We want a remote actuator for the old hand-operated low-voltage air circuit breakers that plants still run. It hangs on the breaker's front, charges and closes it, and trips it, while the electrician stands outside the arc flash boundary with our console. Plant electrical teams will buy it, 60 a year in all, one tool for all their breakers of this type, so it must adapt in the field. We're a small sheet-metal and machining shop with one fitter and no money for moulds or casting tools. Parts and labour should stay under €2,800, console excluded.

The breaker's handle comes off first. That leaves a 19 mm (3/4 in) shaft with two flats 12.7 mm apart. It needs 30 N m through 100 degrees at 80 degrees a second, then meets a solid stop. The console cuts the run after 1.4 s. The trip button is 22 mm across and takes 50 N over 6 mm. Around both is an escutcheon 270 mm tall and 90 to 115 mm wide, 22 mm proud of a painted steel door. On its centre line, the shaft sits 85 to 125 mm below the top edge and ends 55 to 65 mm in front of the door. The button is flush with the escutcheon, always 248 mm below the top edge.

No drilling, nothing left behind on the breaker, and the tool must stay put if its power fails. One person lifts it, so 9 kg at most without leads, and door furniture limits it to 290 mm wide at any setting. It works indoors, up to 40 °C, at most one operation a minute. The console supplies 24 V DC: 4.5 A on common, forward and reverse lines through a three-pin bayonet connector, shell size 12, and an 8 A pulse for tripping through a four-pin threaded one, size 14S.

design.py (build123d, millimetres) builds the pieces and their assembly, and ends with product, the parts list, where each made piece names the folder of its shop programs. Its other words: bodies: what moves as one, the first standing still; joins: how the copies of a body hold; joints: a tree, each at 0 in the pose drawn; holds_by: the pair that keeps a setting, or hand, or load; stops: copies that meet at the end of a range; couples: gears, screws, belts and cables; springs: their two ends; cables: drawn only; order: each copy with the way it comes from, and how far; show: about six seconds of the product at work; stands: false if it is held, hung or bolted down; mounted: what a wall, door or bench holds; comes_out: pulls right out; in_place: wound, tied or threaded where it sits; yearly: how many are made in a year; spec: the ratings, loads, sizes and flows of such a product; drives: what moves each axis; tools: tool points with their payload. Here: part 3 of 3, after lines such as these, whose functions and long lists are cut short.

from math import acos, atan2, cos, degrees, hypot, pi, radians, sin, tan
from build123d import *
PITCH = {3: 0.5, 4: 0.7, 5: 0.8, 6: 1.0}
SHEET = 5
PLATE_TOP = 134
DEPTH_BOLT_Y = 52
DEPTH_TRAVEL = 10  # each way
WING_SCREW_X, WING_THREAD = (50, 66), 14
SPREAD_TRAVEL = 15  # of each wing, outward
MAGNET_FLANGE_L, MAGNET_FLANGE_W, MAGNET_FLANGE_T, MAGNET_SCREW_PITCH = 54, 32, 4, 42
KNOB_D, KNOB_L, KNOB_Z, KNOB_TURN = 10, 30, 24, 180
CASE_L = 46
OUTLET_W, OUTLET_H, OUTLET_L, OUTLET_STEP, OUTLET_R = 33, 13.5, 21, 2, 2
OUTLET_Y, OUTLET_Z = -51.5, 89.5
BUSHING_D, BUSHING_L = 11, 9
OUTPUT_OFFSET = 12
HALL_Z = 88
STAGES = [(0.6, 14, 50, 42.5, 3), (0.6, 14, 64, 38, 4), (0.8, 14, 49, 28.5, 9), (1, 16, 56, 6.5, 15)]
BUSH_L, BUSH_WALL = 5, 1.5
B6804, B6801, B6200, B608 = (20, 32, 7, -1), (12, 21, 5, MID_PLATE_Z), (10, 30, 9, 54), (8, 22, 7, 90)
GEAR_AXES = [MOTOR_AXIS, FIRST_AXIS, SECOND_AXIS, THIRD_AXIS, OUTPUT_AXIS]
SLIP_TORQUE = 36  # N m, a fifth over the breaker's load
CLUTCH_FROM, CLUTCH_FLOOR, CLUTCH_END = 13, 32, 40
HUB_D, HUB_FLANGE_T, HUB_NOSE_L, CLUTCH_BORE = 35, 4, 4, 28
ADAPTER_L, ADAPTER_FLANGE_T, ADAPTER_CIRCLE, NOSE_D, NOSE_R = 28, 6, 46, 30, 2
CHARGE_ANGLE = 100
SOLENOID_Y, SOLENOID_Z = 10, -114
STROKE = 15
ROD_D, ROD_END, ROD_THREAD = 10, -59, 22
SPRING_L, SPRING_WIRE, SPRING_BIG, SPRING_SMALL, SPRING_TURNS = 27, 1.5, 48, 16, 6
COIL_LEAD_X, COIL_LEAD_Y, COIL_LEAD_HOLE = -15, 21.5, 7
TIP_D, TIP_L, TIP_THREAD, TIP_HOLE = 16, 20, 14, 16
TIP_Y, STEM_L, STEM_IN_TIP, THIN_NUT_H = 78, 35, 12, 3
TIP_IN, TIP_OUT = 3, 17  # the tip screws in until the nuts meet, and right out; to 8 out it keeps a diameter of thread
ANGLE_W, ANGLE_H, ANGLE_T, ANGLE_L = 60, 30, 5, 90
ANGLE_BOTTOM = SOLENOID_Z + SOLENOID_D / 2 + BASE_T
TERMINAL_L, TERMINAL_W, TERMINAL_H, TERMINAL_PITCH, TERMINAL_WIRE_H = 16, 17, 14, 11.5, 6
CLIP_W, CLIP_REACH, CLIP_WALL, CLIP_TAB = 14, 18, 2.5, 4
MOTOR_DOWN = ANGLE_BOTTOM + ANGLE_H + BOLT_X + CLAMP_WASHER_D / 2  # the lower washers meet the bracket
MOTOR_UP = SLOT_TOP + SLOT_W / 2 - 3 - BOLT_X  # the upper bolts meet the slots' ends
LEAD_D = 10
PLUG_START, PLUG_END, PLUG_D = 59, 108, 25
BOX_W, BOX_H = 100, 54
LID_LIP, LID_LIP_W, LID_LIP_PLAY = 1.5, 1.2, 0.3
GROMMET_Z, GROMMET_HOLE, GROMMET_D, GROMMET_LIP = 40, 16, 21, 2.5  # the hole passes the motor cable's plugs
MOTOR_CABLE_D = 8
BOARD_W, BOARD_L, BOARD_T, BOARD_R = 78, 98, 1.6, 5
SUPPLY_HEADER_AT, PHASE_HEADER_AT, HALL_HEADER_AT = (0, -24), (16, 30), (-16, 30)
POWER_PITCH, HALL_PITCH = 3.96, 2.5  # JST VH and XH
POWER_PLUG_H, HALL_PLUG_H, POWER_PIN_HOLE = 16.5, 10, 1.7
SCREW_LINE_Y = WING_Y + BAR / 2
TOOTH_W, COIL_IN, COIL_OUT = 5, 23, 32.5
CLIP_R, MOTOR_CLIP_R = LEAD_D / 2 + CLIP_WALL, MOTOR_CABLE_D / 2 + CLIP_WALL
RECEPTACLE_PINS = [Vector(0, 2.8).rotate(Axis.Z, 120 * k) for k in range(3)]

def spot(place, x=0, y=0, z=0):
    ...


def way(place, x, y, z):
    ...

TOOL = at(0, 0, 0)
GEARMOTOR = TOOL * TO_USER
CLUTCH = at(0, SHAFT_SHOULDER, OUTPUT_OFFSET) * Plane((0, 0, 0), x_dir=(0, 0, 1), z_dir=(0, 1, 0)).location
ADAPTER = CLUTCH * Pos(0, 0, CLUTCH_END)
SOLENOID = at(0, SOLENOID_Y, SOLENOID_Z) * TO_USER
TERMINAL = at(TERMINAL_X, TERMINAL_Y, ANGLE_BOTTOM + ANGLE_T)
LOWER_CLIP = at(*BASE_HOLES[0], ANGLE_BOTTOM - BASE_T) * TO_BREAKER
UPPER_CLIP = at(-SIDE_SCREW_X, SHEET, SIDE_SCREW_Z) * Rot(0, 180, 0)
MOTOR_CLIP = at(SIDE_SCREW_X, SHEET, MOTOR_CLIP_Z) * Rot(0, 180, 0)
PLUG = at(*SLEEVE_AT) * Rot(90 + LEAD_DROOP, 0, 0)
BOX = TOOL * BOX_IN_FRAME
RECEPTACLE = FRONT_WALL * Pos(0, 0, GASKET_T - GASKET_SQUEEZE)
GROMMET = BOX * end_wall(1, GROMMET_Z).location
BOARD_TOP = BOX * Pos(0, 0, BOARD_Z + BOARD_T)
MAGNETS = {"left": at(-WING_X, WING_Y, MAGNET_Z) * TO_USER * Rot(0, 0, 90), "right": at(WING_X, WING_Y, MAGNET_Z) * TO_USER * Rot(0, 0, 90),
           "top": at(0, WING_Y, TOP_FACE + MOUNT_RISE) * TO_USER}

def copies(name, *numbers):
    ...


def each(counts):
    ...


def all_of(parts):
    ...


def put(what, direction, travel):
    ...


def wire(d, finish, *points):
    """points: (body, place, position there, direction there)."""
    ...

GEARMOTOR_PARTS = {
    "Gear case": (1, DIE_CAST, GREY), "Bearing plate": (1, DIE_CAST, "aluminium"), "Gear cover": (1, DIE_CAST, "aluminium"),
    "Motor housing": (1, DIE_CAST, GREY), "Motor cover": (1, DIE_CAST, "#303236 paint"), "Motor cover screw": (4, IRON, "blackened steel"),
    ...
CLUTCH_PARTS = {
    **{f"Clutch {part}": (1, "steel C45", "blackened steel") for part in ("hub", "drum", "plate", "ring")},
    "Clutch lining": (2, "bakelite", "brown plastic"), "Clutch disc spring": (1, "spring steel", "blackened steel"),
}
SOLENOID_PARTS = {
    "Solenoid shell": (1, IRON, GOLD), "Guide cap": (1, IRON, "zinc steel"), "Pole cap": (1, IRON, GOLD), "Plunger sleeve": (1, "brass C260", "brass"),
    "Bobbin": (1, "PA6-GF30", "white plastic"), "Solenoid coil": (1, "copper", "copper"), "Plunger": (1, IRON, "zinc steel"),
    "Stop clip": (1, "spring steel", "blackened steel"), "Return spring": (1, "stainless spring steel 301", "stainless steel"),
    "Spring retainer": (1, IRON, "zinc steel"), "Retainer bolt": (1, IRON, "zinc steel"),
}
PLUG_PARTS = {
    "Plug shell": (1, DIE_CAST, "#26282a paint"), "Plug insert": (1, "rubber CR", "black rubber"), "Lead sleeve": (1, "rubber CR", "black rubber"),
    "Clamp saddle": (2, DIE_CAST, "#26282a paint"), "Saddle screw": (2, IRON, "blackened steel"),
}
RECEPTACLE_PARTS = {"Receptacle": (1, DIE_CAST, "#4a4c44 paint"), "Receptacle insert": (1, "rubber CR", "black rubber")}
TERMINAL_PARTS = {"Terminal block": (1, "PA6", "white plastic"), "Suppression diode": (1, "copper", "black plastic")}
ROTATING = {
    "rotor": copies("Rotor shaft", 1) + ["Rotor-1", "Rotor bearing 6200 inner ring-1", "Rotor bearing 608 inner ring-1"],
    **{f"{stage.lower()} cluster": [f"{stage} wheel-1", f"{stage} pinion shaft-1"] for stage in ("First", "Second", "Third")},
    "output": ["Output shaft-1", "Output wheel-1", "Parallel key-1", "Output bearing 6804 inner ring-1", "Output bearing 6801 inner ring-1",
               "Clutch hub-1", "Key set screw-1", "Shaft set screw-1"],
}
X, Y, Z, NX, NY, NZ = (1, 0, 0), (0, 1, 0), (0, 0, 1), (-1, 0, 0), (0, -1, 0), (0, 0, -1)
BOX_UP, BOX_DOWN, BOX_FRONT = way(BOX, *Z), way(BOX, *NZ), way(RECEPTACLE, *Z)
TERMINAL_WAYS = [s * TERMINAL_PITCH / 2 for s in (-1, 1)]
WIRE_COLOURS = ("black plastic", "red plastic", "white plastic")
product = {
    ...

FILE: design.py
    "joints": [
        {"name": "motor height", "type": "slide", "on": "frame", "moves": "gearmotor", "at": spot(TOOL, 0, SHEET / 2, OUTPUT_OFFSET), "axis": Z,
         "range": [MOTOR_DOWN, MOTOR_UP], "holds_by": ["Clamp washer-1", "Front plate-1"]},
        {"name": "depth", "type": "slide", "on": "frame", "moves": "top", "at": spot(TOOL, 0, DEPTH_BOLT_Y, PLATE_TOP), "axis": Y,
         "range": [-DEPTH_TRAVEL, DEPTH_TRAVEL], "holds_by": ["Depth washer-1", "Front plate-1"]},
        *[{"name": f"{side} spread", "type": "slide", "on": "top", "moves": f"{side} wing", "at": spot(TOOL, s * WING_SCREW_X[1], SCREW_LINE_Y, PLATE_TOP),
           "axis": [s, 0, 0], "range": [0, SPREAD_TRAVEL], "holds_by": [f"Spread washer-{2 + s}", "Top plate-1"]}
          for side, s in (("left", -1), ("right", 1))],
        *[{"name": f"{side} magnet", "type": "hinge", "on": body, "moves": f"{side} knob", "at": spot(MAGNETS[side], 0, 0, MAGNET_FLANGE_T), "axis": Y,
           "range": [0, KNOB_TURN], "holds_by": [f"Magnet knob-{n}", f"Magnet housing-{n}"]}
          for n, (side, body) in enumerate(zip(MAGNETS, ("left wing", "right wing", "top")), 1)],
        # The shaft could turn all round. The breaker's own stop ends the adapter's swing, and the clutch slips until the console's timer ends the run.
        {"name": "charge", "type": "hinge", "on": "gearmotor", "moves": "output", "at": spot(GEARMOTOR, 0, OUTPUT_OFFSET, B6804[3] + B6804[2] / 2), "axis": NY,
         "range": [0, CHARGE_ANGLE]},
        {"name": "slip", "type": "hinge", "on": "output", "moves": "adapter", "at": spot(CLUTCH, 0, 0, CLUTCH_FLOOR + HUB_NOSE_L / 2), "axis": NY,
         "holds_by": ["Clutch lining-1", "Clutch hub-1"]},
        *[{"name": body, "type": "hinge", "on": "gearmotor", "moves": body, "at": spot(GEARMOTOR, axis.X, axis.Y, z), "axis": NY}
          for body, axis, z in zip(ROTATING, GEAR_AXES, (B6200[3] + B6200[2] / 2, *[CASE_L + BUSH_L / 2] * 3))],
        {"name": "trip", "type": "slide", "on": "frame", "moves": "plunger", "at": spot(SOLENOID, 0, 0, -10), "axis": Y, "range": [0, STROKE]},
        {"name": "tip depth", "type": "screw", "on": "plunger", "moves": "tip", "at": spot(SOLENOID, 0, 0, ROD_END), "axis": Y, "pitch": PITCH[6],
         "range": [-TIP_IN * 360 / PITCH[6], TIP_OUT * 360 / PITCH[6]], "holds_by": ["Stem nut-1", "Tip stem-1"], "comes_out": True},
    ],
    "stops": [
        {"joint": "motor height", "at": MOTOR_DOWN, "between": ["Clamp washer-3", "Solenoid bracket-1"]},
        {"joint": "motor height", "at": MOTOR_UP, "between": ["Motor bolt-1", "Front plate-1"]},
        *[{"joint": "depth", "at": s * DEPTH_TRAVEL, "between": ["Depth bolt-1", "Front plate-1"]} for s in (-1, 1)],
        *[{"joint": f"{side} spread", "at": end, "between": [part, "Top plate-1"]}
          for side, n in (("left", 1), ("right", 2)) for end, part in ((0, f"Wing-{n}"), (SPREAD_TRAVEL, f"Spread screw-{2 * n}"))],
        *[{"joint": f"{side} magnet", "at": end, "between": [f"Magnet knob-{n}", f"Magnet housing-{n}"]}
          for n, side in enumerate(MAGNETS, 1) for end in (0, KNOB_TURN)],
        {"joint": "tip depth", "at": -TIP_IN * 360 / PITCH[6], "between": ["Tip nut-1", "Stem nut-1"]},
        {"joint": "trip", "at": 0, "between": ["Stop clip-1", "Pole cap-1"]},
        {"joint": "trip", "at": STROKE, "between": ["Plunger-1", "Pole cap-1"]},
    ],
    "couples": [
        {"follows": "third cluster", "drive": "charge", "ratio": -STAGES[3][2] / STAGES[3][1], "between": ["Third pinion shaft-1", "Output wheel-1"]},
        {"follows": "second cluster", "drive": "third cluster", "ratio": -STAGES[2][2] / STAGES[2][1], "between": ["Second pinion shaft-1", "Third wheel-1"]},
        {"follows": "first cluster", "drive": "second cluster", "ratio": -STAGES[1][2] / STAGES[1][1], "between": ["First pinion shaft-1", "Second wheel-1"]},
        {"follows": "rotor", "drive": "first cluster", "ratio": -STAGES[0][2] / STAGES[0][1], "between": ["Rotor shaft-1", "First wheel-1"]},
    ],
    "springs": [{"copy": "Return spring-1", "from": ["frame", spot(SOLENOID)], "to": ["plunger", spot(SOLENOID, 0, 0, SPRING_L)]}],
    # The driver holds 2670 rpm, which is 80 degrees a second through 200:1. Its current limit, 3.9 A at the least, would give 39 N m:
    # the gearbox is rated 30 N m and bears 40 for a moment, and the clutch caps the motor's torque and its rotor's momentum at 36.
    # The solenoid, less its spring, pushes with 60 N at the start and 140 N at the pole, for a pulse only; these stand as rated and peak
    "drives": [
        {"joint": "charge", "by": ["Stator-1", "Rotor-1"], "rated": 30, "peak": SLIP_TORQUE, "speed": 80, "brake": False},
        {"joint": "trip", "by": ["Solenoid coil-1", "Plunger-1"], "rated": 60, "peak": 140, "speed": 150, "brake": False},
    ],
    "tools": [
        {"on": "Drive adapter-1", "at": spot(ADAPTER, 0, 0, ADAPTER_L), "payload_kg": 0},
        {"on": "Plunger tip-1", "at": spot(TOOL, 0, TIP_Y + TIP_L, SOLENOID_Z), "payload_kg": 0},
    ],
    # Rails and loads. The console, with its batteries, timers and power switch, stands apart; its switch cuts both drives.
    #   24 V, 4.5 A console > three-pin receptacle (common, forward, reverse) > three wires > J1 > blocking diodes > interlock K1, K2 > fuse 6.3 A > bridge
    #   12 V, 30 mA regulator U2 > commutation chip U1 and the lower gates
    #   6.25 V      U1's reference > speed loop U3, and J3 > five thin cores of the motor cable > the three Hall sensors
    #   motor       bridge Q1 to Q6 (35 A), limited by the shunt to 3.9 to 4.5 A, as trimmed on each board, braking as the line drops > J2 (10 A) > three cores of the motor cable > stator coils
    #   24 V, 8 A   console, a pulse of under a second > four-pin plug > lead > terminal block with diode > two yellow leads > solenoid coil
    "cables": [
        wire(MOTOR_CABLE_D, "black rubber",  # its sag under the motor is the slack of the height setting
             ("gearmotor", GEARMOTOR, (11, OUTLET_Y, OUTLET_Z), X), ("gearmotor", GEARMOTOR, (OUTLET_W / 2 + BUSHING_L, OUTLET_Y, OUTLET_Z), X),
             ("gearmotor", TOOL, (51, -62, -55), (-0.1, 1, -0.2)), ("frame", TOOL, (57, -23, -70), (1, 1, -0.2)), ("frame", TOOL, (91, -4, -55), (0.5, 0.7, 0.9)),
             ("frame", MOTOR_CLIP, (-CLIP_REACH, MOTOR_CLIP_R, CLIP_W / 2), NZ), ("frame", MOTOR_CLIP, (-CLIP_REACH, MOTOR_CLIP_R, -CLIP_W / 2), NZ),
             ("frame", TOOL, (92, 40, 17), Y), ("frame", TOOL, (96, 70, 1), (0, 1, -1.2)), ("frame", TOOL, (101, 101, -52), NZ),
             ("frame", GROMMET, (0, 0, GROMMET_LIP), NZ), ("frame", GROMMET, (0, 0, -11), NZ)),
        *[wire(1.6, colour, ("gearmotor", GEARMOTOR, (11, OUTLET_Y, OUTLET_Z + dz), NX), ("gearmotor", GEARMOTOR, (x, -42, 86), Y),
               ("gearmotor", GEARMOTOR, (x, -COIL_OUT, 85), Y))
          for colour, x, dz in zip(WIRE_COLOURS, (-4, -2, 0), (-2, -1, 0))],
        wire(2.5, "grey plastic", ("gearmotor", GEARMOTOR, (11, OUTLET_Y, OUTLET_Z + 2), NX), ("gearmotor", GEARMOTOR, (1, -41, 92), Y),
             ("gearmotor", GEARMOTOR, (1, -30, HALL_Z + BOARD_T + 1.3), Y)),
        *[wire(2, colour, ("frame", GROMMET, (-1 - k, 2 * k - 2, -11), NZ),
               ("frame", BOARD_TOP, (PHASE_HEADER_AT[0] / 2 + 2 * k, PHASE_HEADER_AT[1] + 8, POWER_PLUG_H + 10), (0.7, -1, 0)),
               ("frame", BOARD_TOP, (PHASE_HEADER_AT[0] + (k - 1) * POWER_PITCH, PHASE_HEADER_AT[1], POWER_PLUG_H - 2), NZ))
          for k, colour in enumerate(WIRE_COLOURS)],
        wire(2.5, "grey plastic", ("frame", GROMMET, (2, 0, -11), NZ), ("frame", BOARD_TOP, (*HALL_HEADER_AT, HALL_PLUG_H), NZ)),
        *[wire(2, colour, ("frame", RECEPTACLE, (pin.X, pin.Y, -10), NZ),
               ("frame", BOARD_TOP, (k * POWER_PITCH, SUPPLY_HEADER_AT[1] - 9, POWER_PLUG_H + 10), Y),
               ("frame", BOARD_TOP, (k * POWER_PITCH, SUPPLY_HEADER_AT[1], POWER_PLUG_H - 2), NZ))
          for k, pin, colour in zip((0, -1, 1), RECEPTACLE_PINS, ("red plastic", "black plastic", "white plastic"))],
        wire(LEAD_D, "black rubber",
             ("frame", PLUG, (0, 0, PLUG_END - 30), NZ), ("frame", PLUG, (0, 0, 0), NZ),
             ("frame", LOWER_CLIP, (-CLIP_REACH, CLIP_R, -CLIP_W / 2), Z), ("frame", LOWER_CLIP, (-CLIP_REACH, CLIP_R, CLIP_W / 2), Z),
             ("frame", TOOL, (-54, 85, -38), Z), ("frame", TOOL, (-54, 49, 1), NY),
             ("frame", UPPER_CLIP, (-CLIP_REACH, CLIP_R, -CLIP_W / 2), Z), ("frame", UPPER_CLIP, (-CLIP_REACH, CLIP_R, CLIP_W / 2 + 2), Z)),
        *[wire(2.5, colour, ("frame", UPPER_CLIP, (s * 1.5 - CLIP_REACH, CLIP_R, CLIP_W / 2 + 2), Z),
               ("frame", TERMINAL, (-24 - s * 1.5, y - 12, TERMINAL_WIRE_H), Y), ("frame", TERMINAL, (-TERMINAL_L / 2 - 1, y, TERMINAL_WIRE_H), X),
               ("frame", TERMINAL, (-2, y, TERMINAL_WIRE_H), X))
          for s, y, colour in zip((-1, 1), TERMINAL_WAYS, WIRE_COLOURS)],
        *[wire(2, "yellow plastic", ("frame", TOOL, (COIL_LEAD_X, COIL_LEAD_Y + s * 1.2, SOLENOID_Z + 16), Z),
               ("frame", TOOL, (COIL_LEAD_X, COIL_LEAD_Y + s * 1.2, ANGLE_BOTTOM + ANGLE_T), Z),
               ("frame", TERMINAL, (29, y / 2 - 10, TERMINAL_WIRE_H + 12), (0.3, 1, -0.5)), ("frame", TERMINAL, (TERMINAL_L / 2 + 7, y, TERMINAL_WIRE_H + 0.6), NX),
               ("frame", TERMINAL, (5.5, y, TERMINAL_WIRE_H + 0.6), NX))
          for s, y in zip((-1, 1), TERMINAL_WAYS)],
    ],
    # The set screws, and the screws of magnets, feet, top mount, handle and adapter, are fitted with thread locker.
    # The box is mounted open and wired in place. To take off the gearmotor or the box: lid off, tie cut, the motor cable unplugged and unclipped.
    "order": [
        {"put": ["Front plate-1"]},
        {"group": "solenoid", "steps": [
            {"put": all_of(SOLENOID_PARTS)},
            put("Tip stem-1", Y, 25), put("Stem nut-1", Y, 30), put("Tip nut-1", Y, 25), put("Plunger tip-1", Y, 20),
            put("Solenoid bracket-1", Z, 20), put("Cable clip-1", NZ, 50),
            put(["Clip bolt-1", *copies("Base bolt", 1, 2, 3)], NZ, 55), put(copies("Base nut", 1, 2, 3, 4), Z, 30), put("Lead grommet-1", Z, 30)]},
        put(["@solenoid"], NZ, 40), put("Cable clip-2", Y, 20),

        put(copies("Plate washer", 1, 2, 3), NY, 10), put(copies("Plate screw", 1, 2, 3), NY, 30), put(copies("Plate nut", 1, 2, 3), Y, 70),
        put(all_of(TERMINAL_PARTS), Z, 30), put("Terminal screw-1", Z, 30),
        {"group": "board", "steps": [
            {"put": ["Driver board-1"]}, put(each({"Relay": 2, "Power header": 2, "Hall header": 1}), BOX_UP, 20)]},
        {"group": "control box", "steps": [
            {"put": ["Control box-1"]},
            put("Receptacle gasket-1", BOX_FRONT, 10), put(all_of(RECEPTACLE_PARTS), BOX_FRONT, 20), put(each({"Receptacle screw": 4}), BOX_FRONT, 25),
            *[{"put": [nut], "path": [way(RECEPTACLE, 0, 0, -12), way(BOX, 0, 0, 40)]} for nut in copies("Receptacle nut", 4, 3, 2, 1)],
            put(each({"Board spacer": 4}), BOX_UP, 60), put(each({"Spacer screw": 4}), BOX_DOWN, 15),
            put(["@board"], BOX_UP, 60), put(each({"Board screw": 4}), BOX_UP, 60),
            put("Box bracket-1", NX, 20), put(each({"Box screw": 3}), NX, 25), {"put": each({"Box nut": 3}), "path": [[12, 0, 0], way(BOX, 0, 0, 40)]},
            put("Power plug-1", BOX_UP, 45)]},
        put(["@control box"], Y, 160),
        put(copies("Plate washer", 4, 5), NY, 10), put(copies("Plate screw", 4, 5), NY, 30), put(copies("Plate nut", 4, 5), Y, 20),
        put(all_of(GEARMOTOR_PARTS), NY, 60),
        put(copies("Motor washer", 1, 2, 3, 4), NY, 50), put(copies("Motor bolt", 1, 2, 3, 4), NY, 130),
        put(copies("Clamp washer", 1, 2, 3, 4), Y, 30), put(copies("Motor nut", 1, 2, 3, 4), Y, 30),
        put(all_of(CLUTCH_PARTS), Y, 40), put("Key set screw-1", Z, 40), put("Shaft set screw-1", X, 40),
        put("Drive adapter-1", Y, 15), put(each({"Adapter screw": 4}), Y, 40),
        # The motor cable: its plugs go through the rear wall and on to the board; then come its grommet, tie and clip; the speed and the current limit are trimmed; the lid goes on last.
        put(["Power plug-2", "Hall plug-1"], BOX_UP, 45), put("Grommet-1", way(GROMMET, *Z), 15), {"put": ["Cable tie-1"], "in_place": "tied"},
        put("Motor cable clip-1", Y, 20), put("Plate washer-6", NY, 10), put("Plate screw-6", NY, 30), put("Plate nut-6", Y, 20),
        {"put": ["Box lid-1"], "path": [way(BOX, 0, 0, LID_LIP + 0.5), way(BOX, BOX_W + 10, 0, 0)]}, put(each({"Lid screw": 4}), BOX_UP, 20),
        {"group": "magnet frame", "steps": [
            {"put": ["Top plate-1"]}, put(copies("Guide pin", 1, 2), NZ, 20),
            put("Handle-1", Z, 30), put(copies("Handle screw", 1, 2), Z, 70),
            put("Top magnet mount-1", Z, 20), put(copies("Mount screw", 1, 2), NZ, 30),
            put(copies("Wing", 1, 2), NZ, 20), put(each({"Spread washer": 4}), Z, 10), put(each({"Spread screw": 4}), Z, 35),
            *[put([f"Magnet housing-{n}", f"Magnet knob-{n}"], NY, 30) for n in (1, 2, 3)], put(each({"Magnet screw": 6}), NY, 45),
            put(each({"Door foot": 4}), Y, 10), put(each({"Foot screw": 4}), Y, 25)]},
        put(["@magnet frame"], Y, 100),
        put(copies("Depth bolt", 1, 2), Z, 40), put(copies("Depth washer", 1, 2), NZ, 20), put(copies("Depth nut", 1, 2), NZ, 20),
        put("Nameplate-1", NY, 10),
        put(all_of(PLUG_PARTS), way(PLUG, *Z), 60),
    ],
    "show": [
        {"move": {f"{side} magnet": KNOB_TURN for side in MAGNETS}, "seconds": 1},
        {"move": {"charge": CHARGE_ANGLE}, "seconds": 1.4}, {"move": {"charge": 0}, "seconds": 1.4},
        {"move": {"trip": STROKE}, "seconds": 0.4}, {"move": {"trip": 0}, "seconds": 0.4},
        {"move": {f"{side} magnet": 0 for side in MAGNETS}, "seconds": 1},
    ],
    "stands": False,
    # The tool is hung on, set and taken off with the magnets off; its clamps are tightened with the socket on the breaker's shaft.
    # The magnets only cling to the door, and the escutcheon takes weight and torque at the top plate and the wings
    "mounted": copies("Magnet housing", 1, 2, 3),
    "spec": {
        "grams": 7500,
        "volts": 24, "watts": 110,  # the motor at its current limit; the trip pulse takes 192 W, never at the same time
        "loads": [{"joint": "charge", "newton_metres": 30}, {"on": "Plunger tip-1", "newtons": 50, "way": NY}],
    },
}
